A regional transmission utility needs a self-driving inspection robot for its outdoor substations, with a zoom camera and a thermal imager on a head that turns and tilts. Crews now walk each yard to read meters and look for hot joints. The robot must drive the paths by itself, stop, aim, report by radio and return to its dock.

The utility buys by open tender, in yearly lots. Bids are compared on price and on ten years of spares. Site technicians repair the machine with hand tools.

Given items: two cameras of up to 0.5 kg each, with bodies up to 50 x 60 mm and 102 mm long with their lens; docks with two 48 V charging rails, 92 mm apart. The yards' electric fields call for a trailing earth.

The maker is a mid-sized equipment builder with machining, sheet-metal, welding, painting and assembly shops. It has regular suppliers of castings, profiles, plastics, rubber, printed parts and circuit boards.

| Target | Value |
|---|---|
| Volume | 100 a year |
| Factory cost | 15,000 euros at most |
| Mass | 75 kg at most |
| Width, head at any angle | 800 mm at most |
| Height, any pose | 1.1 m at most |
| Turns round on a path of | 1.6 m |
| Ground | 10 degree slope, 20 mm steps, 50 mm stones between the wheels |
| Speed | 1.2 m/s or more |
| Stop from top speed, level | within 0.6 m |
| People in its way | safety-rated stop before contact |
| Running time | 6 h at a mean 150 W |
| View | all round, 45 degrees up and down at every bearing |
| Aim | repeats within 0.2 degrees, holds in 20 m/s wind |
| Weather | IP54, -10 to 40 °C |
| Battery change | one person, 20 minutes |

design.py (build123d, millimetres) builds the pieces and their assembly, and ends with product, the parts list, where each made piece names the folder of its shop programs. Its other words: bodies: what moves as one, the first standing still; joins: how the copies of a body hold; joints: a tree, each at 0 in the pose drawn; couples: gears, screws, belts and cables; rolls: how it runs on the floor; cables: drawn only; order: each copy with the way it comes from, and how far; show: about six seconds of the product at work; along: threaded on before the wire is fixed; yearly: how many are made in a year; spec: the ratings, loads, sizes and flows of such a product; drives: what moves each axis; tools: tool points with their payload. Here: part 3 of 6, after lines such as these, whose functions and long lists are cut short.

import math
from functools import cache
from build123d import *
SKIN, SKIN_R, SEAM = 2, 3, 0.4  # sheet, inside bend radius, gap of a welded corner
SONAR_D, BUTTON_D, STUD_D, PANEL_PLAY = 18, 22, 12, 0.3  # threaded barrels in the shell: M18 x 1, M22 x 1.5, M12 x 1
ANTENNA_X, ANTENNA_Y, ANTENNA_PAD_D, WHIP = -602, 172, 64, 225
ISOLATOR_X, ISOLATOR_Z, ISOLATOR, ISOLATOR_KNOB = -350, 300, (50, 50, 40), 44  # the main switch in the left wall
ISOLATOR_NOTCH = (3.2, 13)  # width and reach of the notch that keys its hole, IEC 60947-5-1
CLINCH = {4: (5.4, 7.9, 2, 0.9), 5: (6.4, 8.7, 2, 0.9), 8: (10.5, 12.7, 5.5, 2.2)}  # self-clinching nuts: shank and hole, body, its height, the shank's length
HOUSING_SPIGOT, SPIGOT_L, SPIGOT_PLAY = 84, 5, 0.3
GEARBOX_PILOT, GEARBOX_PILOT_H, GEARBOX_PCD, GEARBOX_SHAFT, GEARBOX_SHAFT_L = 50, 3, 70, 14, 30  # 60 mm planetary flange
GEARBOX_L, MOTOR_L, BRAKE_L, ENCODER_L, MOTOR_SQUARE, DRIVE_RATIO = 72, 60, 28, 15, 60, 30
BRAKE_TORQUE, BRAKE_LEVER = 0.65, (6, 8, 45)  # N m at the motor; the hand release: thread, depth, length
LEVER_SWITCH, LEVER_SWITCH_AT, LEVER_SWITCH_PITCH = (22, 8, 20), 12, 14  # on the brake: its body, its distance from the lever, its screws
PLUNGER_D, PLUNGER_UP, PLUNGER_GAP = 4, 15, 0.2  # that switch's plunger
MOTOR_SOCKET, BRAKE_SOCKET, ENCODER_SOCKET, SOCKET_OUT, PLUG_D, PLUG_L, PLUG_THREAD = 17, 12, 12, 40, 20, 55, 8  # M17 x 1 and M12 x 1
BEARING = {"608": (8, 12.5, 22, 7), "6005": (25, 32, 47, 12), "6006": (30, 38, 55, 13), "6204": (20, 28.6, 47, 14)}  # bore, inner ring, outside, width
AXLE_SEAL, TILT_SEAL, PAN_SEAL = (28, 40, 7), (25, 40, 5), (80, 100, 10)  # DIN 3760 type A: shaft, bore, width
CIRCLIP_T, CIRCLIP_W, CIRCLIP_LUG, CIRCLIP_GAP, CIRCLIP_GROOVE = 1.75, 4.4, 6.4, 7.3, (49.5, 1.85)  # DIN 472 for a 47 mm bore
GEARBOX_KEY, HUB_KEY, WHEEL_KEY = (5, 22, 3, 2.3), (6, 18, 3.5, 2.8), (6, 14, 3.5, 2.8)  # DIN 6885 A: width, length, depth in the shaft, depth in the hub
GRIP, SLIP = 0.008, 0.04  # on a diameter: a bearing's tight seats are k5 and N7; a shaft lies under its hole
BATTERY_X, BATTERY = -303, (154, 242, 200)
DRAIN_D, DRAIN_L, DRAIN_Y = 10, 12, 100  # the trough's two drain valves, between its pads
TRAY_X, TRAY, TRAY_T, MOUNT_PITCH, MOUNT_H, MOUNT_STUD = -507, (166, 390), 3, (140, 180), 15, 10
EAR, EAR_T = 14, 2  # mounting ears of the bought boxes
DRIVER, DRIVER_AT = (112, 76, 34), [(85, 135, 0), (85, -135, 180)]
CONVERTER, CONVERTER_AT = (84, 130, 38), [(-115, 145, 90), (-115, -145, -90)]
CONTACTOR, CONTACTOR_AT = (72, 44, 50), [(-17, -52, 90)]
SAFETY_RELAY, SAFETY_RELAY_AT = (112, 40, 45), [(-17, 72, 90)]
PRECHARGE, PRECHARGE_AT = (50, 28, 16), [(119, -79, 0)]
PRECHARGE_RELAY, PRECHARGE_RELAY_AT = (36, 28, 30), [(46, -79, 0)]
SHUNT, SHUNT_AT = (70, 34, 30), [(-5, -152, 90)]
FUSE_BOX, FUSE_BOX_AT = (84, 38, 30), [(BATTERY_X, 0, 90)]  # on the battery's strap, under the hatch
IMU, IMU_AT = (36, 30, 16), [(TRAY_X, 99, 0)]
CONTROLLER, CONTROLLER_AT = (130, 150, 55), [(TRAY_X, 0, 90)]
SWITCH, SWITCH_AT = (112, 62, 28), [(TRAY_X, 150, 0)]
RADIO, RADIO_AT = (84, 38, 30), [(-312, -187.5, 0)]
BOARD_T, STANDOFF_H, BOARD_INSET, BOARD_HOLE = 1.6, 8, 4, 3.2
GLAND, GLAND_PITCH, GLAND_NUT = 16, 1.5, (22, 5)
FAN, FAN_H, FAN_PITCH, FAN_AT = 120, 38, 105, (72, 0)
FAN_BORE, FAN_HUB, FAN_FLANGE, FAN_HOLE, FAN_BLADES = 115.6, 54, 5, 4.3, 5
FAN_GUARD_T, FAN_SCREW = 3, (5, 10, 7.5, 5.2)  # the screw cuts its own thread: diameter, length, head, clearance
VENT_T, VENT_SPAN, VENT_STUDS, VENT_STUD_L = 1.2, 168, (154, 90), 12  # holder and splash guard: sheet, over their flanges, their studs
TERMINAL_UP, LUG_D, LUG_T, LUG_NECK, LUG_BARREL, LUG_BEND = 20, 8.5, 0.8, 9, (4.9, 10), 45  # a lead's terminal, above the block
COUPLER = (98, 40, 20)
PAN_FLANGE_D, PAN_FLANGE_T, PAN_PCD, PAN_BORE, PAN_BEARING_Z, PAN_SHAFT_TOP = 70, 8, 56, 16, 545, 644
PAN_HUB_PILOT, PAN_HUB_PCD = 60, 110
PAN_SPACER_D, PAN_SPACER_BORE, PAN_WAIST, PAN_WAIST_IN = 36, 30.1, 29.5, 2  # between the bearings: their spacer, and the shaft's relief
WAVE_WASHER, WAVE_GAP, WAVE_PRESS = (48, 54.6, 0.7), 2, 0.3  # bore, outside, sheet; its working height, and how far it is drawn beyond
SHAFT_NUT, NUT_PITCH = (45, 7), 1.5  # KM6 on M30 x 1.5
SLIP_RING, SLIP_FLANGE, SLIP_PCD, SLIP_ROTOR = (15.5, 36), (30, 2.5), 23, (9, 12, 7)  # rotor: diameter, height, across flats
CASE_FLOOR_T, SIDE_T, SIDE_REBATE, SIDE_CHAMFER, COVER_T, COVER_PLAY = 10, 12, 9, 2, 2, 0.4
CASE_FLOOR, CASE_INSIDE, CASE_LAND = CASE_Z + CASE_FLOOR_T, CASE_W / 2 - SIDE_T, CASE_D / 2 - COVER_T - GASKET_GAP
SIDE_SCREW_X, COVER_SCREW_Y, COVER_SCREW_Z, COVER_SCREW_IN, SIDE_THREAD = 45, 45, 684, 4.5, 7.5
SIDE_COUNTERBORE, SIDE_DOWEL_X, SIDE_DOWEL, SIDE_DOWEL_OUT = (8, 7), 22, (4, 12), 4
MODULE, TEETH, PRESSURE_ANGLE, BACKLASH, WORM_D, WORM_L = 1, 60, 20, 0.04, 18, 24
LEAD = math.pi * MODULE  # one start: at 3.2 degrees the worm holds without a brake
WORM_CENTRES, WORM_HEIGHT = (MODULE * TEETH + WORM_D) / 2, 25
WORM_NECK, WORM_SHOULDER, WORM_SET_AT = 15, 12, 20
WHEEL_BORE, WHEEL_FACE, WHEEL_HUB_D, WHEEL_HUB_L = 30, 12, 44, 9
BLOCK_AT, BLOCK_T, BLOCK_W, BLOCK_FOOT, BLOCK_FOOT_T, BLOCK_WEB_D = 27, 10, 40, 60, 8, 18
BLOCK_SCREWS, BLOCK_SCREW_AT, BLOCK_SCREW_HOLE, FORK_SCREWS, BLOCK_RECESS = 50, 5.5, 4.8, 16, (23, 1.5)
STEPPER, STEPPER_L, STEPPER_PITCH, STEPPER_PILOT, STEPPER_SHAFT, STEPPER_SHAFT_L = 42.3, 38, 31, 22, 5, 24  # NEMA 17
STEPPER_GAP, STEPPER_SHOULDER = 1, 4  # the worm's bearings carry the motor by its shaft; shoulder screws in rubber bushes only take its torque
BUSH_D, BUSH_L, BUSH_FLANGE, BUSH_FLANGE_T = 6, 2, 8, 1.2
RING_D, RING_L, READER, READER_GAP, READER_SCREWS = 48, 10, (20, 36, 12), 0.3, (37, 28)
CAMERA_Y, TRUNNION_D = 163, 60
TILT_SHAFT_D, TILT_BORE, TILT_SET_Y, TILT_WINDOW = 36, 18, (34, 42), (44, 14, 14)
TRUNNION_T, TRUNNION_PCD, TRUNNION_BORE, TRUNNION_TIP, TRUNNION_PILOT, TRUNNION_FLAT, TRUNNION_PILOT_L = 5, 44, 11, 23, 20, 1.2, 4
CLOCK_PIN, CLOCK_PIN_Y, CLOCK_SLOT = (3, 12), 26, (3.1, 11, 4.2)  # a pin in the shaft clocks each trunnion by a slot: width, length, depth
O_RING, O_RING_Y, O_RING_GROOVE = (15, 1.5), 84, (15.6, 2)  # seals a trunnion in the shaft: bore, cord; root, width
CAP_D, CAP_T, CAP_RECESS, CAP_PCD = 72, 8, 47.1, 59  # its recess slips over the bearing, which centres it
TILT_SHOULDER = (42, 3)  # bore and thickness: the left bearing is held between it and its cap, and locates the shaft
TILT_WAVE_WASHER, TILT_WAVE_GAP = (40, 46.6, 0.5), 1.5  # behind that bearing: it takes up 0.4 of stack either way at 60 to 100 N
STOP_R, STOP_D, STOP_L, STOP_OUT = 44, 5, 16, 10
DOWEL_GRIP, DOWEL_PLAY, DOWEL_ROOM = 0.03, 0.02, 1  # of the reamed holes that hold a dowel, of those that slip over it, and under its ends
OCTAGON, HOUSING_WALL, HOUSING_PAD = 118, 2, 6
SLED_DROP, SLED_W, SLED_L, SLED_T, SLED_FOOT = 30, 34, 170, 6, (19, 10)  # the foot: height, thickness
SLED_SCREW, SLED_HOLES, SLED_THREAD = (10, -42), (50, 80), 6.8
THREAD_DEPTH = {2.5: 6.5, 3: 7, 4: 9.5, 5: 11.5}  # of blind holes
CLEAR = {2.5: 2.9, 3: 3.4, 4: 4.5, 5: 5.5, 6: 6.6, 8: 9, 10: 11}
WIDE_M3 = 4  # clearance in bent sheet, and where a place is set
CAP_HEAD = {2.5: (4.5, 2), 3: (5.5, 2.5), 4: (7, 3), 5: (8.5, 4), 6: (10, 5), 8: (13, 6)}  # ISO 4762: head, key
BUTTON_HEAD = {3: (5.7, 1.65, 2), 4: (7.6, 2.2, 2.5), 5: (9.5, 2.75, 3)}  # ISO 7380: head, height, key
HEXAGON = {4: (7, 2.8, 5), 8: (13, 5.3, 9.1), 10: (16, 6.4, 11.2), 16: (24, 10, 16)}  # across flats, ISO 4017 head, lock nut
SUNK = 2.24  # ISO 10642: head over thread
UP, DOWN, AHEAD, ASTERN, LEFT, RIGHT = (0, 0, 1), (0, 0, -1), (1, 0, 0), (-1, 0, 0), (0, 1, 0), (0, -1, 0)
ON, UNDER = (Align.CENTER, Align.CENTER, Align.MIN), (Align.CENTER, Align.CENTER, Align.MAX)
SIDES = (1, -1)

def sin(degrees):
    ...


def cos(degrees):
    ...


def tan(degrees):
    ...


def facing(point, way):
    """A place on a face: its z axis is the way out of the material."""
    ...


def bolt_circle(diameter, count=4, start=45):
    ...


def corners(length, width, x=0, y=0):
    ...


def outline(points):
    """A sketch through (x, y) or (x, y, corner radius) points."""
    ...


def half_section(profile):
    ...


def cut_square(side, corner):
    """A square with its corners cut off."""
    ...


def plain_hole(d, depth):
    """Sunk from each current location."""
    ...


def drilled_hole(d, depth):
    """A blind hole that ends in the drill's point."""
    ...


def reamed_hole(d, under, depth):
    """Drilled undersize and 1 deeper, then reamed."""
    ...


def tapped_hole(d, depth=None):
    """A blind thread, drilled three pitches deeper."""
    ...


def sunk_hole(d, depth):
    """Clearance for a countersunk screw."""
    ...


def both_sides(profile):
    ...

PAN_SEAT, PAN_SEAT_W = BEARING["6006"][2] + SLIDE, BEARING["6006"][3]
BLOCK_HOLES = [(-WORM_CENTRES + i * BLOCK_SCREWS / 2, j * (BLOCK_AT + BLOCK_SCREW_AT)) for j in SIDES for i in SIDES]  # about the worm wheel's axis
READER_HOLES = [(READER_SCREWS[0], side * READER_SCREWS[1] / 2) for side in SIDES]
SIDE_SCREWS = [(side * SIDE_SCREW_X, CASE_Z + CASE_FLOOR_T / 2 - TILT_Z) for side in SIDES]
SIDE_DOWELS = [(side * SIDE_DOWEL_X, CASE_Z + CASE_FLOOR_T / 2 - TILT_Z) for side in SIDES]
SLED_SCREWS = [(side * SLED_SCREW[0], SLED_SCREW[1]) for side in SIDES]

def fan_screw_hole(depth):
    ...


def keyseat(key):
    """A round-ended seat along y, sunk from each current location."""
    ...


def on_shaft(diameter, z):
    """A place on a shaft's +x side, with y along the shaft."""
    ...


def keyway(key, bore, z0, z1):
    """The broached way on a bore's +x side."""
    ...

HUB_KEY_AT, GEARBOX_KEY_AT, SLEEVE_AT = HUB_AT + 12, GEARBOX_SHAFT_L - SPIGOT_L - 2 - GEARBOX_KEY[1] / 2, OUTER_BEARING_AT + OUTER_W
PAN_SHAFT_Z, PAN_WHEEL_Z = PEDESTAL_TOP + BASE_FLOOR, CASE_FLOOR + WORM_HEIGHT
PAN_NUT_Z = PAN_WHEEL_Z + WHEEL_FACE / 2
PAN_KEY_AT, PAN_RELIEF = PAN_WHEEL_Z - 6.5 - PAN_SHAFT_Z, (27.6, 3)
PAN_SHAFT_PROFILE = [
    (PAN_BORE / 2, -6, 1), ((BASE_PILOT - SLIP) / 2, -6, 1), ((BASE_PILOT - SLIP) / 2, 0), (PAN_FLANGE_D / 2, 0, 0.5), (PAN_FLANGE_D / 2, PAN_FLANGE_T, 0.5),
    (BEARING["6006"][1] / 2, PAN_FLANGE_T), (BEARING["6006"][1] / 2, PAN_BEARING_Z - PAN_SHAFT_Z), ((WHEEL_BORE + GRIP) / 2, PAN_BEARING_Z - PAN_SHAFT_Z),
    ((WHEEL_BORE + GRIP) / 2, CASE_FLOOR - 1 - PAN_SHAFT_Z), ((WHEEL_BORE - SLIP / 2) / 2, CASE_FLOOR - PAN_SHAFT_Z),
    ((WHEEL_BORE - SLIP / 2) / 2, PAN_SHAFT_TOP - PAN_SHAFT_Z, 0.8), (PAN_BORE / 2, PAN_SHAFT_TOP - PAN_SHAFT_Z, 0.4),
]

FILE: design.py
PAN_SPACER_Z, PAN_UPPER_Z = PAN_BEARING_Z + PAN_SEAT_W, CASE_FLOOR - PAN_SEAT_W
PAN_GROOVES = [  # root, and both ends: the thread's relief, and the waist between the bearing seats
    (PAN_RELIEF[0], PAN_NUT_Z - PAN_RELIEF[1] - PAN_SHAFT_Z, PAN_NUT_Z - PAN_SHAFT_Z), (PAN_WAIST, PAN_SPACER_Z + PAN_WAIST_IN - PAN_SHAFT_Z, PAN_UPPER_Z - PAN_WAIST_IN - PAN_SHAFT_Z),
]
SLIP_SCREWS = bolt_circle(SLIP_PCD, 3, 60)


def make_pan_shaft():
    """Fixed in the base; the origin is under its flange."""
    with BuildPart() as shaft:
        revolve(half_section(PAN_SHAFT_PROFILE), Axis.Z)
        for root, low, high in PAN_GROOVES:
            revolve(half_section([(root / 2, high), (root / 2, low), (WHEEL_BORE, low), (WHEEL_BORE, high)]), Axis.Z, mode=Mode.SUBTRACT)
        with Locations(on_shaft(WHEEL_BORE, PAN_KEY_AT)):
            keyseat(WHEEL_KEY)
        with Locations(*[(x, y, PAN_FLANGE_T) for x, y in bolt_circle(PAN_PCD)]):
            plain_hole(CLEAR[5], PAN_FLANGE_T)
        with Locations(*[(x, y, PAN_SHAFT_TOP - PAN_SHAFT_Z) for x, y in SLIP_SCREWS]):
            tapped_hole(2.5)
    return shaft.part


PAN_SPACER_L = PAN_UPPER_Z - PAN_SPACER_Z
PAN_SPACER_PROFILE = [(PAN_SPACER_BORE / 2, 0, 0.4), (PAN_SPACER_D / 2, 0), (PAN_SPACER_D / 2, PAN_SPACER_L), (PAN_SPACER_BORE / 2, PAN_SPACER_L)]


def make_pan_spacer():
    """Carries the shaft nut's pull from inner ring to inner ring, past the balls."""
    with BuildPart() as spacer:
        revolve(half_section(PAN_SPACER_PROFILE), Axis.Z)
    return spacer.part


WHEEL_PITCH, WHEEL_SET_AT = MODULE * TEETH / 2, -(WHEEL_FACE + WHEEL_HUB_L) / 2
WHEEL_HUB_PROFILE = [
    (WHEEL_BORE / 2, -WHEEL_FACE / 2 - WHEEL_HUB_L, 0.4), (WHEEL_HUB_D / 2, -WHEEL_FACE / 2 - WHEEL_HUB_L, 0.5), (WHEEL_HUB_D / 2, WHEEL_FACE / 2), (WHEEL_BORE / 2, WHEEL_FACE / 2, 0.4),
]


def wheel_flank(radius, z, side):
    """The angle from a tooth's middle to its flank: what the worm's thread leaves standing as it rolls through."""
    def room(turn):
        across = WORM_CENTRES - radius * cos(turn)
        groove = (LEAD - BACKLASH) / 4 + (math.hypot(across, z) - WORM_D / 2) * tan(PRESSURE_ANGLE)
        helix = side * LEAD * math.atan2(z, across) / math.tau
        return groove + helix + WHEEL_PITCH * math.radians(turn) - radius * sin(turn)

    return side * math.degrees(min(room(k / 4) for k in range(-80, 81)) / WHEEL_PITCH)


def wheel_teeth(z):
    """The worm wheel's outline at z from its middle, with a tooth on +x; root and tip rise toward the faces, round the worm."""
    root = WORM_CENTRES - math.sqrt((WORM_D / 2 + 1.25 * MODULE) ** 2 - z ** 2)
    tip = WHEEL_PITCH + MODULE * (1.5 if z else 1)
    rising, falling = ([(r, wheel_flank(r, z, side)) for r in (root, (root + tip) / 2, tip)[::-side]] for side in (-1, 1))

    def at(middle, radius, angle):
        return radius * cos(middle + angle), radius * sin(middle + angle), z

    edges = []
    for middle in (k * 360 / TEETH for k in range(TEETH)):
        edges += [
            Edge.make_three_point_arc(*[at(middle, *p) for p in rising]),
            Edge.make_line(at(middle, *rising[-1]), at(middle, *falling[0])),
            Edge.make_three_point_arc(*[at(middle, *p) for p in falling]),
            Edge.make_line(at(middle, *falling[-1]), at(middle + 360 / TEETH, *rising[0])),
        ]
    return Face(Wire(edges))


def make_worm_wheel():
    """Throated, so that the worm bears along a line; it runs in grease. The origin is at the middle of the teeth."""
    sections = [wheel_teeth(z) for z in (-WHEEL_FACE / 2, 0, WHEEL_FACE / 2)]
    with BuildPart() as wheel:
        loft(sections)
        Cylinder(WHEEL_HUB_D / 2, WHEEL_FACE, mode=Mode.SUBTRACT)
        revolve(half_section(WHEEL_HUB_PROFILE), Axis.Z)
        keyway(WHEEL_KEY, WHEEL_BORE, -WHEEL_FACE / 2 - WHEEL_HUB_L, WHEEL_FACE / 2)
        with Locations(facing((-WHEEL_HUB_D / 2, 0, WHEEL_SET_AT), ASTERN)):
            plain_hole(5, WHEEL_HUB_D / 2)  # M5
    return wheel.part


WORM_TIP, WORM_ROOT, WORM_END = WORM_D / 2 + MODULE, WORM_D / 2 - 1.25 * MODULE, BLOCK_AT + BEARING["608"][3]
WORM_GAP = (LEAD + BACKLASH) / 2 - 2.5 * MODULE * tan(PRESSURE_ANGLE)  # width of the groove's floor
STEPPER_AT = BLOCK_AT + BLOCK_T + STEPPER_GAP
WORM_SOCKET = WORM_END - (STEPPER_AT - STEPPER_SHAFT_L) + 1.5
WORM_PROFILE = [
    (0, WORM_END), ((BEARING["608"][0] + GRIP) / 2, WORM_END, 0.3), ((BEARING["608"][0] + GRIP) / 2, BLOCK_AT), (WORM_SHOULDER / 2, BLOCK_AT), (WORM_SHOULDER / 2, BLOCK_AT - 1.5),
    (WORM_NECK / 2, BLOCK_AT - 1.5), (WORM_NECK / 2, WORM_L / 2), (WORM_TIP, WORM_L / 2, 2),
]
WORM_PROFILE = both_sides(WORM_PROFILE)


def make_worm():
    """Single start, right hand; the motor's shaft enters its +z end."""
    flare = (WORM_TIP + 0.5 - WORM_ROOT) * tan(PRESSURE_ANGLE)
    groove = Plane.XZ * outline([(WORM_ROOT, -WORM_GAP / 2), (WORM_TIP + 0.5, -WORM_GAP / 2 - flare), (WORM_TIP + 0.5, WORM_GAP / 2 + flare), (WORM_ROOT, WORM_GAP / 2)])
    with BuildPart() as turn:
        sweep(groove, Edge.make_helix(LEAD, LEAD, WORM_D / 2), is_frenet=True)
    turns = math.ceil(WORM_L / 2 / LEAD + 0.5)
    with BuildPart() as worm:
        revolve(Rot(0, 0, 90) * half_section(WORM_PROFILE), Axis.Z)
        for k in range(-turns, turns):
            with Locations((0, 0, k * LEAD)):
                add(turn.part, mode=Mode.SUBTRACT)
        with Locations((0, 0, WORM_END)):
            reamed_hole(STEPPER_SHAFT, 0.2, WORM_SOCKET)
        with Locations(facing((WORM_NECK / 2, 0, WORM_SET_AT), AHEAD)):
            plain_hole(4, WORM_NECK / 2)  # M4
    return worm.part


BLOCK_SEAT = BEARING["608"][2] - GRIP, BEARING["608"][3]


def make_worm_block():
    """Carries one of a worm's bearings, and the motor or nothing; the origin is on the worm's axis, on the inner face, and y is up."""
    seat, width = BLOCK_SEAT
    foot, top = BLOCK_FOOT_T - WORM_HEIGHT, BLOCK_W / 2
    half = [(BLOCK_FOOT / 2, -WORM_HEIGHT), (BLOCK_FOOT / 2, foot), (BLOCK_W / 2, foot), (BLOCK_W / 2, top)]
    with BuildPart() as block:
        extrude(outline(half + [(-x, y) for x, y in half[::-1]]), amount=BLOCK_T)
        Hole(BLOCK_WEB_D / 2)
        with Locations(facing((0, 0, 0), DOWN)):
            plain_hole(seat, width)
            Cone(seat / 2, seat / 2 + 0.3, 0.3, align=UNDER, mode=Mode.SUBTRACT)
        with Locations((0, 0, BLOCK_T)):
            plain_hole(*BLOCK_RECESS)  # clear of the motor's pilot
        with Locations(*corners(STEPPER_PITCH, STEPPER_PITCH)):
            Hole(BUSH_D / 2)
        with Locations(*[facing((side * BLOCK_SCREWS / 2, foot, BLOCK_SCREW_AT), LEFT) for side in SIDES]):
            plain_hole(BLOCK_SCREW_HOLE, BLOCK_FOOT_T)  # oversize, to set mesh and end play
        with Locations(*[facing((side * FORK_SCREWS / 2, top, BLOCK_T / 2), LEFT) for side in SIDES]):
            tapped_hole(3)
    return block.part


FLOOR_SIDE_THREADS, FLOOR_DOWELS = ([facing((x, side * CASE_INSIDE, CASE_FLOOR_T / 2), (0, side, 0)) for side in SIDES for x, _ in row] for row in (SIDE_SCREWS, SIDE_DOWELS))
FLOOR_COVER_THREADS = [facing((way * CASE_LAND, side * COVER_SCREW_Y, CASE_FLOOR_T / 2), (way, 0, 0)) for way in SIDES for side in SIDES]


def make_case_floor():
    with BuildPart() as floor:
        Box(2 * CASE_LAND, 2 * CASE_INSIDE, CASE_FLOOR_T, align=ON)
        with Locations((0, 0, CASE_FLOOR_T)):
            plain_hole(PAN_HUB_PILOT, CASE_FLOOR_T)
            with Locations(*bolt_circle(PAN_HUB_PCD)):
                sunk_hole(5, CASE_FLOOR_T)
            for places, d in ((BLOCK_HOLES, 4), (READER_HOLES, 3)):  # M4, M3
                with Locations(*places):
                    plain_hole(d, CASE_FLOOR_T)
        with Locations(*FLOOR_SIDE_THREADS):
            tapped_hole(4)
        with Locations(*FLOOR_DOWELS):
            drilled_hole(SIDE_DOWEL[0] - DOWEL_GRIP, SIDE_DOWEL[1] - SIDE_DOWEL_OUT + DOWEL_ROOM)
        with Locations(*FLOOR_COVER_THREADS):
            tapped_hole(3)
    return floor.part


FORK_HOLES = [(-WORM_CENTRES + side * FORK_SCREWS / 2, -BLOCK_AT - BLOCK_T / 2) for side in SIDES]


def make_slip_ring_fork():
    """Turns the slip ring's rotor with the case, so that its leads carry no torque."""
    (x1, y), (x0, _) = FORK_HOLES
    with BuildPart() as fork:
        with BuildSketch():
            add(outline([(x0 - 6, y - 5.5, 2), (x1 + 6, y - 5.5, 2), (10, -8, 5), (10, 10, 5), (-8, 10, 5), (x0 - 6, y + 6, 2)]))
            with Locations(*FORK_HOLES):
                Circle(WIDE_M3 / 2, mode=Mode.SUBTRACT)
            RectangleRounded(SLIP_ROTOR[0] + 1.5, SLIP_ROTOR[2] + 0.3, 1, mode=Mode.SUBTRACT)
        extrude(amount=SKIN)
    return fork.part


LEFT_BEARING_Y, TILT_BEARING_W = CASE_INSIDE + TILT_SHOULDER[1], BEARING["6005"][3]
RIGHT_BEARING_Y, CAP_FLOOR = LEFT_BEARING_Y - TILT_WAVE_GAP, TILT_SHOULDER[1] + TILT_BEARING_W - SIDE_T  # the floor of a cap's recess, from the plate's outer face
TILT_WHEEL_Y, TILT_RING_Y = CASE_INSIDE - WORM_HEIGHT, 2 - CASE_INSIDE
TILT_KEY_AT, TRUNNION_FACE = TILT_WHEEL_Y + WHEEL_HUB_L / 2, CAMERA_Y - OCTAGON / 2
TILT_SHAFT_END = TRUNNION_FACE - TRUNNION_T
TILT_JOURNALS = [  # bearing seat, seal land and bore, at the left and at the right end
    [
        ((TILT_SEAL[0] + GRIP) / 2, y), ((TILT_SEAL[0] + GRIP) / 2, y + TILT_BEARING_W), ((TILT_SEAL[0] - SLIP / 2) / 2, y + TILT_BEARING_W + 1),
        ((TILT_SEAL[0] - SLIP / 2) / 2, TILT_SHAFT_END, 0.8), (TILT_BORE / 2, TILT_SHAFT_END, 0.8),
    ]
    for y in (LEFT_BEARING_Y, RIGHT_BEARING_Y)
]
TILT_SHAFT_PROFILE = [
    *[(r, -y, *edge) for r, y, *edge in TILT_JOURNALS[1][::-1]], ((WHEEL_BORE - SLIP) / 2, -RIGHT_BEARING_Y, 0.5), ((WHEEL_BORE - SLIP) / 2, TILT_RING_Y + RING_L), (TILT_SHAFT_D / 2, TILT_RING_Y + RING_L),
    (TILT_SHAFT_D / 2, TILT_WHEEL_Y - WHEEL_FACE / 2), ((WHEEL_BORE - SLIP / 2) / 2, TILT_WHEEL_Y - WHEEL_FACE / 2), ((WHEEL_BORE - SLIP / 2) / 2, LEFT_BEARING_Y, 0.5), *TILT_JOURNALS[0],
]
CLOCK_PINS = [on_shaft(TILT_SHAFT_D, side * CLOCK_PIN_Y) for side in SIDES]


def make_tilt_shaft():
    """Runs in both side plates, and carries the worm wheel and the two trunnions; x is up. The camera leads enter by the window below."""
    length, width, depth = TILT_WINDOW
    with BuildPart() as shaft:
        revolve(half_section(TILT_SHAFT_PROFILE), Axis.Z)
        with Locations(on_shaft(WHEEL_BORE, TILT_KEY_AT)):
            keyseat(WHEEL_KEY)
        with Locations(Rot(0, 0, 180) * on_shaft(TILT_SHAFT_D, 0)):
            keyseat((width, length, depth, 0))
        with Locations(*[on_shaft(TILT_SHAFT_D, side * y) for side in SIDES for y in TILT_SET_Y]):
            plain_hole(5, TILT_SHAFT_D / 2)  # M5
        with Locations(*CLOCK_PINS):
            plain_hole(CLOCK_PIN[0] - DOWEL_GRIP, TILT_SHAFT_D / 2)
    return shaft.part


TRUNNION_FLAT_AT = (TILT_SET_Y[0] - 4, TILT_SET_Y[1] + 4)
O_RING_AT = (O_RING_Y - O_RING_GROOVE[1] / 2, O_RING_Y + O_RING_GROOVE[1] / 2)
TRUNNION_PROFILE = [
    (TRUNNION_BORE / 2, TRUNNION_TIP, 0.5), ((TILT_BORE - SLIP / 2) / 2, TRUNNION_TIP, 0.8), ((TILT_BORE - SLIP / 2) / 2, TILT_SHAFT_END), (TRUNNION_D / 2, TILT_SHAFT_END, 0.5), (TRUNNION_D / 2, TRUNNION_FACE),
    ((TRUNNION_PILOT - 2 * SLIP) / 2, TRUNNION_FACE), ((TRUNNION_PILOT - 2 * SLIP) / 2, TRUNNION_FACE + TRUNNION_PILOT_L, 0.5), (TRUNNION_BORE / 2, TRUNNION_FACE + TRUNNION_PILOT_L, 0.5),
]


def make_trunnion():
    """Plugs into the tilt shaft up to its flange. z is measured from the head's middle; x is up."""
    (start, end), (low, high), root = TRUNNION_FLAT_AT, O_RING_AT, O_RING_GROOVE[0]
    with BuildPart() as trunnion:
        revolve(half_section(TRUNNION_PROFILE), Axis.Z)
        revolve(half_section([(root / 2, high), (root / 2, low), (TILT_BORE, low), (TILT_BORE, high)]), Axis.Z, mode=Mode.SUBTRACT)
        with Locations(on_shaft(TILT_BORE, TRUNNION_TIP)):
            keyseat((*CLOCK_SLOT, 0))
        with Locations(on_shaft(TILT_BORE, (start + end) / 2)):
            Box(TILT_BORE, end - start, TRUNNION_FLAT, align=UNDER, mode=Mode.SUBTRACT)  # flat for the set screws
        with Locations(*[facing((x, y, TRUNNION_FACE - TRUNNION_T), DOWN) for x, y in bolt_circle(TRUNNION_PCD)]):
            sunk_hole(4, TRUNNION_T)
    return trunnion.part


CAP_PROFILE = [
    (CAP_RECESS / 2, 0, 0.3), (CAP_D / 2, 0), (CAP_D / 2, CAP_T, 1), (TILT_SEAL[1] / 2, CAP_T, 0.5), (TILT_SEAL[1] / 2, CAP_FLOOR), (CAP_RECESS / 2, CAP_FLOOR),
]

def make_seal_cap():
    """The floor of its recess bears on the left bearing's outer ring, or on the right bearing's wave washer."""
    with BuildPart() as cap:
        revolve(half_section(CAP_PROFILE), Axis.Z)
        with Locations(*[(x, y, CAP_T) for x, y in bolt_circle(CAP_PCD)]):
            sunk_hole(4, CAP_T)
    return cap.part


CAMERA_HOLES = [facing((0, -SLED_DROP - SLED_T, -back), RIGHT) for back in SLED_HOLES]


def make_camera_sled():
    """A solid shelf on a thick foot, screwed behind a bezel; the origin is on the optical axis, on the bezel's back."""
    hanging = (Align.CENTER, Align.MAX, Align.MAX)
    with BuildPart() as sled:
        with Locations((0, -SLED_DROP, 0)):
            Box(SLED_W, SLED_T, SLED_L, align=hanging)
            Box(SLED_W, *SLED_FOOT, align=hanging)
        with Locations(*SLED_SCREWS):
            plain_hole(CLEAR[3], SLED_FOOT[1])
        with Locations(*CAMERA_HOLES):
            plain_hole(CLEAR[3], SLED_T)
    return sled.part


# ======== Standard parts

def hexagon(across, height, z=0):
    with BuildSketch(Plane.XY.offset(z)) as flats:
        RegularPolygon(across / 2, 6, major_radius=False)
    return Solid.extrude(flats.sketch.face(), (0, 0, height))


@cache
def make_cap_screw(d, length):
    head, key = CAP_HEAD[d]
    with BuildPart() as screw:
        revolve(half_section([(0, -length), (d / 2, -length, d / 8), (d / 2, 0), (head / 2, 0), (head / 2, d, d / 10), (0, d)]), Axis.Z)
        add(hexagon(key, d, 0.45 * d), mode=Mode.SUBTRACT)
    return screw.part


@cache
def make_button_screw(d, length):
    head, height, key = BUTTON_HEAD[d]
    with BuildPart() as screw:
        revolve(half_section([(0, -length), (d / 2, -length, d / 8), (d / 2, 0), (head / 2, 0), (head / 2, height / 6), (0.42 * head, height / 2), (head / 5, height), (0, height)]), Axis.Z)
        add(hexagon(key, height, height / 3), mode=Mode.SUBTRACT)
    return screw.part


@cache
def make_sunk_screw(d, length):
    with BuildPart() as screw:
        revolve(half_section([(0, -length), (d / 2, -length, d / 10), (d / 2, -(SUNK - 1) * d / 2), (SUNK * d / 2, 0), (0, 0)]), Axis.Z)
        add(hexagon(BUTTON_HEAD[d][2], -0.45 * d), mode=Mode.SUBTRACT)
    return screw.part


@cache
def make_set_screw(d, length):
    with BuildPart() as screw:
        revolve(half_section([(0, -length), (d / 2, -length, d / 8), (d / 2, 0), (0, 0)]), Axis.Z)
        add(hexagon(d / 2, -0.4 * length), mode=Mode.SUBTRACT)
    return screw.part


@cache
def make_hex_bolt(d, length):
    with BuildPart() as bolt:
        add(hexagon(*HEXAGON[d][:2]))
        Cylinder(d / 2, length, align=UNDER)
    return bolt.part


@cache
def make_nut(d, across, height):
    with BuildPart() as nut:
        add(hexagon(across, height))
        Hole(d / 2)
    return nut.part


@cache
def make_lock_nut(d):
    across, _, height = HEXAGON[d]
    with BuildPart() as nut:
        add(hexagon(across, 0.75 * height))
        Cylinder(0.46 * across, height, align=ON)
        Hole(d / 2)
    return nut.part


@cache
def make_ring(bore, outside, height):
    """A washer, spacer or round nut."""
    with BuildPart() as ring:
        Cylinder(outside / 2, height, align=ON)
        Hole(bore / 2)
    return ring.part


@cache
def make_clinch_nut(d):
    shank, body, height, shank_length = CLINCH[d]
    with BuildPart() as nut:
        Cylinder(body / 2, height, align=ON)
        Cylinder(shank / 2, shank_length, align=UNDER)
        Hole(d / 2)
    return nut.part


def make_clinch_stud():
    """Its head lies flush in the sheet's far face, at z = 0."""
    with BuildPart() as stud:
        revolve(half_section([(0, 0), (4 / 2, 0), (4 / 2, VENT_STUD_L, 0.5), (0, VENT_STUD_L)]), Axis.Z)  # M4
    return stud.part


def make_fan_screw():
    d, length, head, _ = FAN_SCREW
    with BuildPart() as screw:
        revolve(half_section([(0, -length), (d / 2, -length, d / 5), (d / 2, (d - head) / 2), (head / 2, 0), (0, 0)]), Axis.Z)
        with PolarLocations(0, 2, 0, 180):
            Box(d - 1, 0.8, d / 2, align=UNDER, mode=Mode.SUBTRACT)
    return screw.part


def make_drain_valve():
    """A duckbill: water from above parts its lips, and spray from below presses them shut. The origin is on the trough's underside."""
    neck, bore, top = DRAIN_D / 2, DRAIN_D / 2 - 2, SKIN + 1
    with BuildPart() as valve:
        revolve(half_section([(0, -DRAIN_L), (neck - 0.5, -DRAIN_L), (neck - 0.5, -3), (neck + 0.6, 0), (neck, 0), (neck, SKIN), (neck + 2, SKIN), (neck + 2, top), (0, top)]), Axis.Z)
        for side in SIDES:
            extrude(Plane.XZ * outline([(side, -DRAIN_L), (side * neck, -DRAIN_L), (side * neck, -3)]), amount=neck, both=True, mode=Mode.SUBTRACT)
        with Locations((0, 0, top)):
            plain_hole(2 * bore, top + 3)
        extrude(Plane.XZ * outline([(-0.1, -DRAIN_L), (0.1, -DRAIN_L), (bore - 1, -3), (1 - bore, -3)]), amount=bore - 1, both=True, mode=Mode.SUBTRACT)
    return valve.part


@cache
def make_standoff():
    with BuildPart() as standoff:
        add(hexagon(5.5, STANDOFF_H))
        Cylinder(3 / 2, 6, align=UNDER)
        with Locations((0, 0, STANDOFF_H)):
            plain_hole(3, 6)
    return standoff.part


def make_spring_pin():
    with BuildPart() as pin:
        revolve(half_section([(STOP_D / 2 - 1, 0), (STOP_D / 2, 0, 0.5), (STOP_D / 2, STOP_L, 0.5), (STOP_D / 2 - 1, STOP_L)]), Axis.Z)
        Box(STOP_D, 0.4, STOP_L, align=(Align.MIN, Align.CENTER, Align.MIN), mode=Mode.SUBTRACT)
    return pin.part


def make_dowel(d, length):
    with BuildPart() as pin:
        revolve(half_section([(0, 0), (d / 2, 0, d / 10), (d / 2, length, d / 10), (0, length)]), Axis.Z)
    return pin.part


SHOULDER_L, SHOULDER_THREAD = BLOCK_T + 2 * STEPPER_GAP, 4


def make_shoulder_screw():
    """The origin is under its head."""
    head, shoulder, tip = CAP_HEAD[STEPPER_SHOULDER][0] / 2, STEPPER_SHOULDER / 2, -SHOULDER_L - SHOULDER_THREAD
    with BuildPart() as screw:
        revolve(half_section([(0, tip), (3 / 2, tip, 0.3), (3 / 2, -SHOULDER_L), (shoulder, -SHOULDER_L), (shoulder, 0), (head, 0), (head, 3, 0.3), (0, 3)]), Axis.Z)  # M3
        add(hexagon(2, 3, 1.5), mode=Mode.SUBTRACT)
    return screw.part


def make_rubber_bush():
    """Its flange stands on z = 0, and is drawn free."""
    with BuildPart() as bush:
        Cylinder(BUSH_FLANGE / 2, BUSH_FLANGE_T, align=ON)
        Cylinder(BUSH_D / 2, BUSH_L, align=UNDER)
        Hole(STEPPER_SHOULDER / 2)
    return bush.part


def make_o_ring():
    bore, cord = O_RING
    with BuildPart() as ring:
        Torus((bore + cord) / 2, cord / 2)
    return ring.part


def make_circlip():
    """Sprung into its groove; the gap is at -y."""
    outside = CIRCLIP_GROOVE[0] / 2
    with BuildPart() as clip:
        with BuildSketch():
            Circle(outside)
            with Locations((0, -0.2 * CIRCLIP_W)):
                Circle(outside - 0.8 * CIRCLIP_W, mode=Mode.SUBTRACT)
            with Locations(*[(side * (CIRCLIP_GAP + CIRCLIP_LUG) / 2, CIRCLIP_LUG / 2 + 1.5 - outside) for side in SIDES]):
                Circle(CIRCLIP_LUG / 2 - 0.3)
                Circle(1.25, mode=Mode.SUBTRACT)  # for the pliers
            Rectangle(CIRCLIP_GAP, 2 * outside, align=(Align.CENTER, Align.MAX), mode=Mode.SUBTRACT)
        extrude(amount=CIRCLIP_T)
    return clip.part


def make_wave_washer(size, gap):
    """Three waves; its lower crests stand on z = 0."""
    bore, outside, sheet = size
    wave = (gap + WAVE_PRESS - sheet) / 2
    rims = [Edge.make_spline([(d / 2 * cos(a), d / 2 * sin(a), wave * (1 + cos(3 * a))) for a in range(0, 360, 10)], periodic=True) for d in (bore, outside)]
    with BuildPart() as washer:
        extrude(Face.make_surface_from_curves(*rims), amount=sheet, dir=UP)
    return washer.part


LUG_MOUTH = Pos(LUG_NECK, 0, LUG_T / 2) * Rot(0, 90 - LUG_BEND, 0) * Pos(0, 0, LUG_BARREL[1])


def make_ring_lug():
    with BuildPart() as lug:
        with BuildSketch():
            Circle(LUG_D / 2)
            Rectangle(LUG_NECK + 0.5, LUG_D / 2 - 1, align=(Align.MIN, Align.CENTER))
            Circle(4.3 / 2, mode=Mode.SUBTRACT)
        extrude(amount=LUG_T)
        with Locations(LUG_MOUTH):
            Cylinder(LUG_BARREL[0] / 2, LUG_BARREL[1], align=UNDER)
    return lug.part


@cache
def make_tapping_screw(d, length):
    with BuildPart() as screw:
        revolve(half_section([(0, -length), (d / 2, -length, d / 4), (d / 2, 0), (0.95 * d, 0), (0.95 * d, 0.74 * d, d / 4), (0, 0.74 * d)]), Axis.Z)
        with Locations((0, 0, 0.74 * d)), PolarLocations(0, 2, 0, 180):
            Box(d, 0.8, d / 2, align=UNDER, mode=Mode.SUBTRACT)
    return screw.part


@cache
def make_key(key):
    """Lies on its seat's floor, along y."""
    with BuildPart() as bar:
        with BuildSketch(Plane.XY.offset(-key[2])):
            SlotOverall(key[1], key[0], rotation=90)
        extrude(amount=key[0])
    return bar.part


@cache
def make_inner_ring(name):
    bore, land, _, width = BEARING[name]
    with BuildPart() as ring:
        revolve(half_section([(bore / 2, 0, 0.3), (land / 2, 0), (land / 2, width), (bore / 2, width, 0.3)]), Axis.Z)
    return ring.part


@cache
def make_outer_ring(name):
    """With its balls and seals."""
    _, land, outside, width = BEARING[name]
    near, rim = land / 2 + 0.05, outside / 2 - (outside - land) / 5
    with BuildPart() as ring:
        revolve(half_section([(near, 0.3), (rim, 0.3), (rim, 0), (outside / 2, 0, 0.3), (outside / 2, width, 0.3), (rim, width), (rim, width - 0.3), (near, width - 0.3)]), Axis.Z)
    return ring.part


@cache
def make_shaft_seal(size):
    """The air side is at z = 0."""
    shaft, bore, width = size[0] / 2, size[1] / 2, size[2]
    with BuildPart() as seal:
        revolve(half_section([(shaft + 1, 0), (bore, 0), (bore, width, 0.5), (bore - 1.8, width), (bore - 1.8, 1.8), (shaft + 2.5, 1.8), (shaft + 2.5, width - 1), (shaft + 1, width - 1), (shaft, width - 2)]), Axis.Z)
    return seal.part


def make_shaft_nut():
    outside, height = SHAFT_NUT
    with BuildPart() as nut:
        Cylinder(outside / 2, height, align=ON)
        Hole(WHEEL_BORE / 2)
        with PolarLocations(outside / 2, 4):
            Box(4, 5, height, align=ON, mode=Mode.SUBTRACT)
    return nut.part


def make_cable_bush():
    hole, bore = TRUNNION_BORE, 8  # its shank has ribs that bite into the bore
    with BuildPart() as bush:
        revolve(Plane.XZ * outline([(bore / 2, -6), (hole / 2, -6), (hole / 2, 0), (hole / 2 + 2.5, 0), (hole / 2 + 2.5, 2.5), (bore / 2, 2.5, 1.5)]), Axis.Z)
    return bush.part


GLAND_H = 25


@cache
def make_gland():
    with BuildPart() as gland:
        revolve(half_section([(0, -8), (GLAND / 2, -8), (GLAND / 2, 1), (7.6, 1), (7.6, 5.5), (10.6, 5.5), (10.6, GLAND_H, 3), (0, GLAND_H)]), Axis.Z)
        add(hexagon(19, 3.5))
        Hole(5.1)
    return gland.part


@cache
def make_mount_plates():
    with BuildPart() as plates:
        with Locations(facing((0, 0, 0), DOWN), (0, 0, MOUNT_H)):
            Cylinder(MOUNT_H / 2, 1.5, align=UNDER)
            Cylinder(4 / 2, MOUNT_STUD, align=ON)  # M4
    return plates.part


@cache
def make_mount_rubber():
    with BuildPart() as rubber:
        with Locations((0, 0, MOUNT_H / 2)):
            Cylinder(MOUNT_H / 2, MOUNT_H - 3)
    return rubber.part


# ======== Bought units

GEARBOX_BACK = -SPIGOT_L - GEARBOX_L
MOTOR_BACK, BRAKE_BACK = GEARBOX_BACK - MOTOR_L, GEARBOX_BACK - MOTOR_L - BRAKE_L
ENCODER_BACK, ROTOR_SHAFT = BRAKE_BACK - ENCODER_L, 9
MOTOR_PLUG, ENCODER_PLUG = (facing((0, SOCKET_OUT, z), LEFT) for z in (MOTOR_BACK + 14, ENCODER_BACK + 8))
BRAKE_PLUG = facing((MOTOR_PLUG.position + ENCODER_PLUG.position) / 2, LEFT)
LEVER_SEAT = facing((0, -MOTOR_SQUARE / 2, BRAKE_BACK + 12), RIGHT)
LEVER_SWITCH_SEAT = Plane(LEVER_SEAT.position + Vector(0, 0, LEVER_SWITCH_AT), AHEAD, RIGHT).location  # y points away from the lever
LEVER_SWITCH_SCREWS = [(side * LEVER_SWITCH_PITCH / 2, 0) for side in SIDES]
LEVER_SWITCH_THREADS = [LEVER_SWITCH_SEAT * Pos(x, y) for x, y in LEVER_SWITCH_SCREWS]


def motor_block(z0, z1):
    return Solid.extrude(Plane.XY.offset(z0) * outline(cut_square(MOTOR_SQUARE, 4)).face(), (0, 0, z1 - z0))


@cache
def make_gearbox():
    with BuildPart() as case:
        add([motor_block(-SPIGOT_L - 12, -SPIGOT_L), motor_block(GEARBOX_BACK, GEARBOX_BACK + 14)])
        with Locations((0, 0, -SPIGOT_L)):
            Cylinder(MOTOR_SQUARE / 2 - 1, GEARBOX_L, align=UNDER)
            Cylinder((GEARBOX_PILOT - SLIP / 2) / 2, GEARBOX_PILOT_H, align=ON)
            with Locations(*bolt_circle(GEARBOX_PCD)):
                plain_hole(5, 12)  # M5
        with Locations((0, 0, GEARBOX_PILOT_H - SPIGOT_L)):
            plain_hole(GEARBOX_SHAFT + 0.2, GEARBOX_L + GEARBOX_PILOT_H)
        with Locations((0, 0, -SPIGOT_L - 16)):
            plain_hole(48, 40)
    return case.part


@cache
def make_gearbox_output():
    """Planet carrier and keyed shaft."""
    with BuildPart() as output:
        with Locations((0, 0, -SPIGOT_L - 16.2)):
            Cylinder(47 / 2, 39.6, align=UNDER)
            Cylinder((GEARBOX_SHAFT - GRIP) / 2, 16.2 + GEARBOX_SHAFT_L, align=ON)
        with Locations(facing((0, 0, -SPIGOT_L - 56), DOWN)):
            plain_hole(ROTOR_SHAFT + 1, 16)
        with Locations(on_shaft(GEARBOX_SHAFT, GEARBOX_KEY_AT)):
            add(make_key(GEARBOX_KEY))
    return output.part


@cache
def make_motor_stator():
    with BuildPart() as stator:
        add(motor_block(MOTOR_BACK, GEARBOX_BACK))
        Hole((ROTOR_SHAFT + 0.2) / 2, -2 * MOTOR_BACK)
        with Locations((0, 0, GEARBOX_BACK - 10)):
            plain_hole(31, MOTOR_L - 20)
        with Locations(MOTOR_PLUG):
            Cylinder(MOTOR_SOCKET / 2, SOCKET_OUT - MOTOR_SQUARE / 2, align=UNDER)
    return stator.part


@cache
def make_motor_rotor():
    """With the sun pinion at one end, and the brake's and the encoder's discs at the other."""
    with BuildPart() as rotor:
        with Locations((0, 0, ENCODER_BACK + 5)):
            Cylinder(ROTOR_SHAFT / 2, GEARBOX_BACK + 31 - ENCODER_BACK - 5, align=ON)
        for z, d, length in ((GEARBOX_BACK - 10.2, 30, MOTOR_L - 20.4), (MOTOR_BACK - 6.5, 44, 4), (BRAKE_BACK - 5, 30, 1)):
            with Locations((0, 0, z)):
                Cylinder(d / 2, length, align=UNDER)
    return rotor.part


@cache
def make_motor_brake():
    with BuildPart() as brake:
        add(motor_block(BRAKE_BACK, MOTOR_BACK))
        Hole((ROTOR_SHAFT + 1) / 2, -2 * BRAKE_BACK)
        with Locations((0, 0, MOTOR_BACK - 6.2)):
            plain_hole(46, 4.6)
        with Locations(LEVER_SEAT):
            plain_hole(BRAKE_LEVER[0], BRAKE_LEVER[1] + 2)
        with Locations(*LEVER_SWITCH_THREADS):
            plain_hole(3, THREAD_DEPTH[3])  # M3
        with Locations(BRAKE_PLUG):
            Cylinder(BRAKE_SOCKET / 2, SOCKET_OUT - MOTOR_SQUARE / 2, align=UNDER)
    return brake.part


def make_brake_lever():
    """Pushed over toward its wheel, it latches the brake open, so that the dead robot can be wheeled away; there it holds its switch open."""
    d, depth, length = BRAKE_LEVER  # drawn at rest
    with BuildPart() as lever:
        revolve(Plane.XZ * outline([(0, -depth), (d / 2, -depth), (d / 2, 0), (d, 0), (d, 4), (d / 2, 4), (d / 2, length - 16), (8, length - 16, 2), (8, length, 5), (0, length)]), Axis.Z)
    return lever.part


def make_lever_switch():
    """The lever forces its contact open before the brake lets go, so that the safety relay can't be armed until both levers are back."""
    reach = LEVER_SWITCH_AT - BRAKE_LEVER[0] / 2 - PLUNGER_GAP  # body and plunger are drawn as one, at rest
    with BuildPart() as switch:
        Box(*LEVER_SWITCH, align=ON)
        fillet(switch.edges().filter_by(Axis.Z), 1)
        with Locations(facing((0, 0, PLUNGER_UP), RIGHT)):
            Cylinder(PLUNGER_D / 2, reach, align=ON)
        with Locations(*LEVER_SWITCH_SCREWS):
            Hole(CLEAR[3] / 2)
    return switch.part


@cache
def make_motor_encoder():
    with BuildPart() as encoder:
        add(motor_block(ENCODER_BACK, BRAKE_BACK))
        with Locations((0, 0, BRAKE_BACK)):
            plain_hole(46, ENCODER_L - 3)
        with Locations(ENCODER_PLUG):
            Cylinder(ENCODER_SOCKET / 2, SOCKET_OUT - MOTOR_SQUARE / 2, align=UNDER)
    return encoder.part


def make_plug(socket):
    """A sealed, keyed cable plug; the origin is on its socket's face."""
    ring, end = PLUG_D / 2, PLUG_L - PLUG_THREAD  # its pins and its turning ring are drawn as one with it
    with BuildPart() as plug:
        revolve(half_section([(0, 0), (socket / 2, 0), (socket / 2, -PLUG_THREAD, 0.3), (ring, -PLUG_THREAD, 0.3), (ring, 6), (ring - 1, 7), (ring - 1, end, 3), (0, end)]), Axis.Z)
    return plug.part


STEPPER_PLUG = (0, STEPPER / 2 + 4, 6 - STEPPER_L)


@cache
def make_stepper_stator():
    """The flange's face is at z = 0."""
    with BuildPart() as stator:
        extrude(outline(cut_square(STEPPER, 4.5)), amount=-STEPPER_L)
        Cylinder(STEPPER_PILOT / 2, 2, align=ON)
        with Locations((0, 0, 2)):
            plain_hole(STEPPER_SHAFT + 0.2, STEPPER_L)
        with Locations((0, 0, -8)):
            plain_hole(22.4, STEPPER_L - 17)
        with Locations(*corners(STEPPER_PITCH, STEPPER_PITCH)):
            plain_hole(3, 4.5)  # M3
        with Locations(STEPPER_PLUG):
            Box(16, 5, 6, align=(Align.CENTER, Align.MAX, Align.CENTER))
    return stator.part


@cache
def make_stepper_rotor():
    with BuildPart() as rotor:
        with Locations((0, 0, STEPPER_SHAFT_L)):
            Cylinder((STEPPER_SHAFT - GRIP) / 2, STEPPER_SHAFT_L + STEPPER_L - 3, align=UNDER)
        with Locations((0, 0, -8.2)):
            Cylinder(11, STEPPER_L - 17.4, align=UNDER)
        with Locations((STEPPER_SHAFT / 2 - 0.5, 0, STEPPER_SHAFT_L)):
            Box(2, STEPPER_SHAFT, 15, align=(Align.MIN, Align.CENTER, Align.MAX), mode=Mode.SUBTRACT)  # flat
    return rotor.part


@cache
def make_encoder_ring():
    with BuildPart() as ring:
        land = BEARING["6006"][1] / 2
        revolve(half_section([(WHEEL_BORE / 2, 0), (land, 0), (land, 2), (RING_D / 2, 2), (RING_D / 2, RING_L), (WHEEL_BORE / 2, RING_L)]), Axis.Z)
    return ring.part


@cache
def make_encoder_reader():
    with BuildPart() as reader:
        with Locations((RING_D / 2 + READER_GAP, 0, 0)):
            Box(*READER, align=(Align.MIN, Align.CENTER, Align.MIN))
        fillet(reader.edges().filter_by(Axis.Z), 1.5)
        with Locations(*READER_HOLES):
            Hole(CLEAR[3] / 2)
    return reader.part


def make_slip_ring_stator():
    with BuildPart() as stator:
        Cylinder(SLIP_FLANGE[0] / 2, SLIP_FLANGE[1], align=ON)
        Cylinder(SLIP_RING[0] / 2, SLIP_RING[1], align=UNDER)
        with Locations((0, 0, SLIP_FLANGE[1])):
            plain_hole(SLIP_ROTOR[0] + 0.2, SLIP_RING[1])
            with Locations(*SLIP_SCREWS):
                plain_hole(CLEAR[2.5], SLIP_FLANGE[1])
    return stator.part


def make_slip_ring_rotor():
    d, height, flats = SLIP_ROTOR
    with BuildPart() as rotor:
        with Locations((0, 0, height)):
            Cylinder(d / 2, height + SLIP_RING[1] - SLIP_FLANGE[1] - 0.1, align=UNDER)
        with Locations(*[(0, side * (flats + d) / 2, height) for side in SIDES]):
            Box(d, d, height - SLIP_FLANGE[1] - 2, align=UNDER, mode=Mode.SUBTRACT)
    return rotor.part


SOCKET = (10, 14, 5)


def socket_at(size, count, k):
    """The top of the k-th socket of a bought box: they stand in a row along its -y edge."""
    return (k - (count - 1) / 2) * size[0] / count, 10 - size[1] / 2, size[2] + SOCKET[2]


def bought_box(size, sockets, fins=0):
    """A cased unit on two ears, with keyed sockets on top."""
    length, width, height = size
    with BuildPart() as unit:
        Box(*size, align=ON)
        fillet(unit.edges().filter_by(Axis.Z), 2)
        Box(length + 2 * EAR, EAR + 4, EAR_T, align=ON)
        with GridLocations(length + EAR, 0, 2, 1):
            Hole(CLEAR[4] / 2)
        if sockets:
            with Locations(*[socket_at(size, sockets, k) for k in range(sockets)]):
                Box(*SOCKET, align=UNDER)
        if fins:
            with Locations((0, 12, height)), GridLocations(length / (fins + 1), 0, fins, 1):
                Box(length / (fins + 1) - 3, width - 24, 8, align=UNDER, mode=Mode.SUBTRACT)
    return unit.part


DRIVER_SOCKETS, CONVERTER_SOCKETS, CONTACTOR_SOCKETS, SAFETY_SOCKETS, PRECHARGE_SOCKETS = 6, 3, 6, 10, 3
CONTROLLER_SOCKETS, SWITCH_SOCKETS, RADIO_SOCKETS, COUPLER_SOCKETS = 6, 7, 3, 4


def make_servo_driver():
    return bought_box(DRIVER, DRIVER_SOCKETS, 10)


def make_converter():
    return bought_box(CONVERTER, CONVERTER_SOCKETS, 8)


def make_contactor():
    return bought_box(CONTACTOR, CONTACTOR_SOCKETS)


def make_safety_relay():
    return bought_box(SAFETY_RELAY, SAFETY_SOCKETS)


def make_precharge_resistor():
    return bought_box(PRECHARGE, 1)


def make_precharge_relay():
    return bought_box(PRECHARGE_RELAY, PRECHARGE_SOCKETS)


def make_shunt_regulator():
    return bought_box(SHUNT, 1, 6)


# The inlet at its back, and the three fused ways out of its front
FUSE_PLUGS = [facing((x, side * (FUSE_BOX[1] / 2 + 5), FUSE_BOX[2] / 2), (0, side, 0)) for x, side in ((0, 1), (-28, -1), (0, -1), (28, -1))]


def make_fuse_box():
    """The fuses lie under a clip-on lid on top."""
    length, width, height = FUSE_BOX
    with BuildPart() as box:
        add(bought_box(FUSE_BOX, 0))
        with Locations((0, 0, height)):
            Box(length - 8, width - 8, 3, align=ON)
        with Locations(*FUSE_PLUGS):
            Cylinder(7, 5, align=UNDER)
    return box.part


def make_coupler():
    """Has a socket on each side for each of the mast's leads."""
    with BuildPart() as coupler:
        add(bought_box(COUPLER, COUPLER_SOCKETS))
        with Locations(*[socket_at(COUPLER, COUPLER_SOCKETS, k)[:2] for k in range(COUPLER_SOCKETS)]):
            Box(*SOCKET, align=UNDER)
    return coupler.part


ISOLATOR_BARREL = 9
ISOLATOR_PLUGS = [facing((side * (ISOLATOR[0] / 2 + 5), 0, -SKIN - ISOLATOR[2] / 2), (side, 0, 0)) for side in SIDES]


def make_isolator():
    """Its keyed barrel comes out through the wall; the origin is on the wall's outside."""
    width, reach = ISOLATOR_NOTCH
    with BuildPart() as isolator:
        with Locations((0, 0, -SKIN)):
            Box(*ISOLATOR, align=UNDER)
            fillet(isolator.edges().filter_by(Axis.Z), 4)
            Cylinder(BUTTON_D / 2, SKIN + ISOLATOR_BARREL, align=ON)
            Box(width - PANEL_PLAY, reach - PANEL_PLAY, SKIN - PANEL_PLAY, align=(Align.CENTER, Align.MIN, Align.MIN))
        with Locations(*ISOLATOR_PLUGS):
            Cylinder(8, 5, align=UNDER)
    return isolator.part


def make_isolator_knob():
    # Collar and handle are drawn as one, switched on
    collar = ISOLATOR_BARREL + 2
    with BuildPart() as knob:
        Box(10, ISOLATOR_KNOB - 4, collar + 14, align=ON)
        fillet(knob.edges().group_by(Axis.Z)[-1] + knob.edges().filter_by(Axis.Z), 3)
        revolve(half_section([(0, 0), (ISOLATOR_KNOB / 2, 0), (ISOLATOR_KNOB / 2, collar, 1.5), (0, collar)]), Axis.Z)
        Cylinder(BUTTON_D / 2, ISOLATOR_BARREL, align=ON, mode=Mode.SUBTRACT)
    return knob.part


def make_imu():
    return bought_box(IMU, 1)


def make_controller():
    return bought_box(CONTROLLER, CONTROLLER_SOCKETS, 13)


def make_network_switch():
    return bought_box(SWITCH, SWITCH_SOCKETS)


def make_radio():
    return bought_box(RADIO, RADIO_SOCKETS, 8)


LOAD_PLUG, DATA_PLUG = (facing((side * 41, side * (BATTERY[1] / 2 + 6), 184), (0, side, 0)) for side in SIDES)
CHARGE_PLUG = facing((-BATTERY[0] / 2 - 6, -90, 184), ASTERN)


def make_battery():
    with BuildPart() as pack:
        Box(*BATTERY, align=ON)
        fillet(pack.edges().filter_by(Axis.Z), 6)
        with Locations(LOAD_PLUG, DATA_PLUG, CHARGE_PLUG):
            Cylinder(10, 8, align=UNDER)
        with Locations((0, 0, BATTERY[2])), GridLocations(BATTERY[0] - 44, 0, 2, 1):
            Box(22, 90, 18, align=UNDER, mode=Mode.SUBTRACT)  # grips
    return pack.part


def make_fan():
    """It blows toward -z."""
    # Frame and rotor are drawn as one
    blade = (FAN_BORE - FAN_HUB) / 2
    with BuildPart() as fan:
        with BuildSketch(Plane.XY, Plane.XY.offset(FAN_H - FAN_FLANGE)):
            RectangleRounded(FAN, FAN, 6)
            with Locations(*corners(FAN_PITCH, FAN_PITCH)):
                Circle(FAN_HOLE / 2, mode=Mode.SUBTRACT)
        extrude(amount=FAN_FLANGE)
        Cylinder(FAN / 2 - 0.2, FAN_H, align=ON)
        Hole(FAN_BORE / 2)
        Cylinder(FAN_HUB / 2, FAN_H - 1, align=ON)
        with PolarLocations(0, 2, 0, 180):
            Box(FAN - 2, 4.6, 4.5, align=ON)  # struts
        with Locations((0, 0, FAN_H / 2 + 2)), PolarLocations((FAN_HUB + blade) / 2 - 5, FAN_BLADES):
            Box(blade + 2, 36, 1.5, rotation=(45, 0, 0))
    return fan.part


def make_fan_guard():
    """Keeps the looms, and a hand in the hatch, out of the fan's inlet."""
    with BuildPart() as guard:
        with BuildSketch():
            RectangleRounded(FAN, FAN, 6)
            for radius in range(round(FAN_BORE / 2), 15, -9):
                Circle(radius, mode=Mode.SUBTRACT)
                Circle(radius - 7.5)
            with PolarLocations(0, 2, 45, 180):
                Rectangle(FAN, 2.5)
        extrude(amount=FAN_GUARD_T)
        with Locations(*[(x, y, FAN_GUARD_T) for x, y in corners(FAN_PITCH, FAN_PITCH)]):
            fan_screw_hole(FAN_GUARD_T)
    return guard.part


def panel_part(barrel, depth, head):
    """A round unit for a panel hole: head is its outline above the panel, as (r, z) from the outside in."""
    # A button's head is drawn at rest, as one with its body
    with BuildPart() as unit:
        revolve(Plane.XZ * outline([(0, -depth), (barrel / 2 - 1.5, -depth), (barrel / 2 - 1.5, -14), (barrel / 2, -14), (barrel / 2, 0), *head]), Axis.Z)
    return unit.part


SONAR_DEPTH, BUTTON_DEPTH, STUD_DEPTH = 30, 36, 18


def make_sonar():
    return panel_part(SONAR_D, SONAR_DEPTH, [(11, 0), (11, 3, 1.5), (7.5, 3), (7.5, 2.4), (0, 2.4)])


def make_lamp():
    return panel_part(BUTTON_D, BUTTON_DEPTH, [(13.5, 0), (13.5, 3), (12, 3), (12, 11, 6), (0, 11)])


@cache
def make_push_button():
    return panel_part(BUTTON_D, BUTTON_DEPTH, [(13, 0), (13, 5, 1), (10, 5), (10, 8, 2), (0, 8)])


def make_stop_button():
    return panel_part(BUTTON_D, BUTTON_DEPTH, [(14, 0), (14, 8, 1), (9, 8), (9, 14), (16, 14), (16, 26, 8), (0, 26)])


def make_humidity_probe():
    return panel_part(STUD_D, STUD_DEPTH, [(8, 0), (8, 3), (6, 3), (6, 24, 3), (0, 24)])


def make_antenna_base():
    return panel_part(STUD_D, STUD_DEPTH, [(20, 0), (20, 5, 2), (6, 8), (0, 8)])


def make_antenna_whip():
    with BuildPart() as whip:
        revolve(Plane.XZ * outline([(0, 0), (3.5, 0), (2, 14), (1.6, 14), (1.6, WHIP / 2), (1.1, WHIP / 2), (1.1, WHIP - 8), (2, WHIP - 8), (2, WHIP, 1.5), (0, WHIP)]), Axis.Z)
    return whip.part
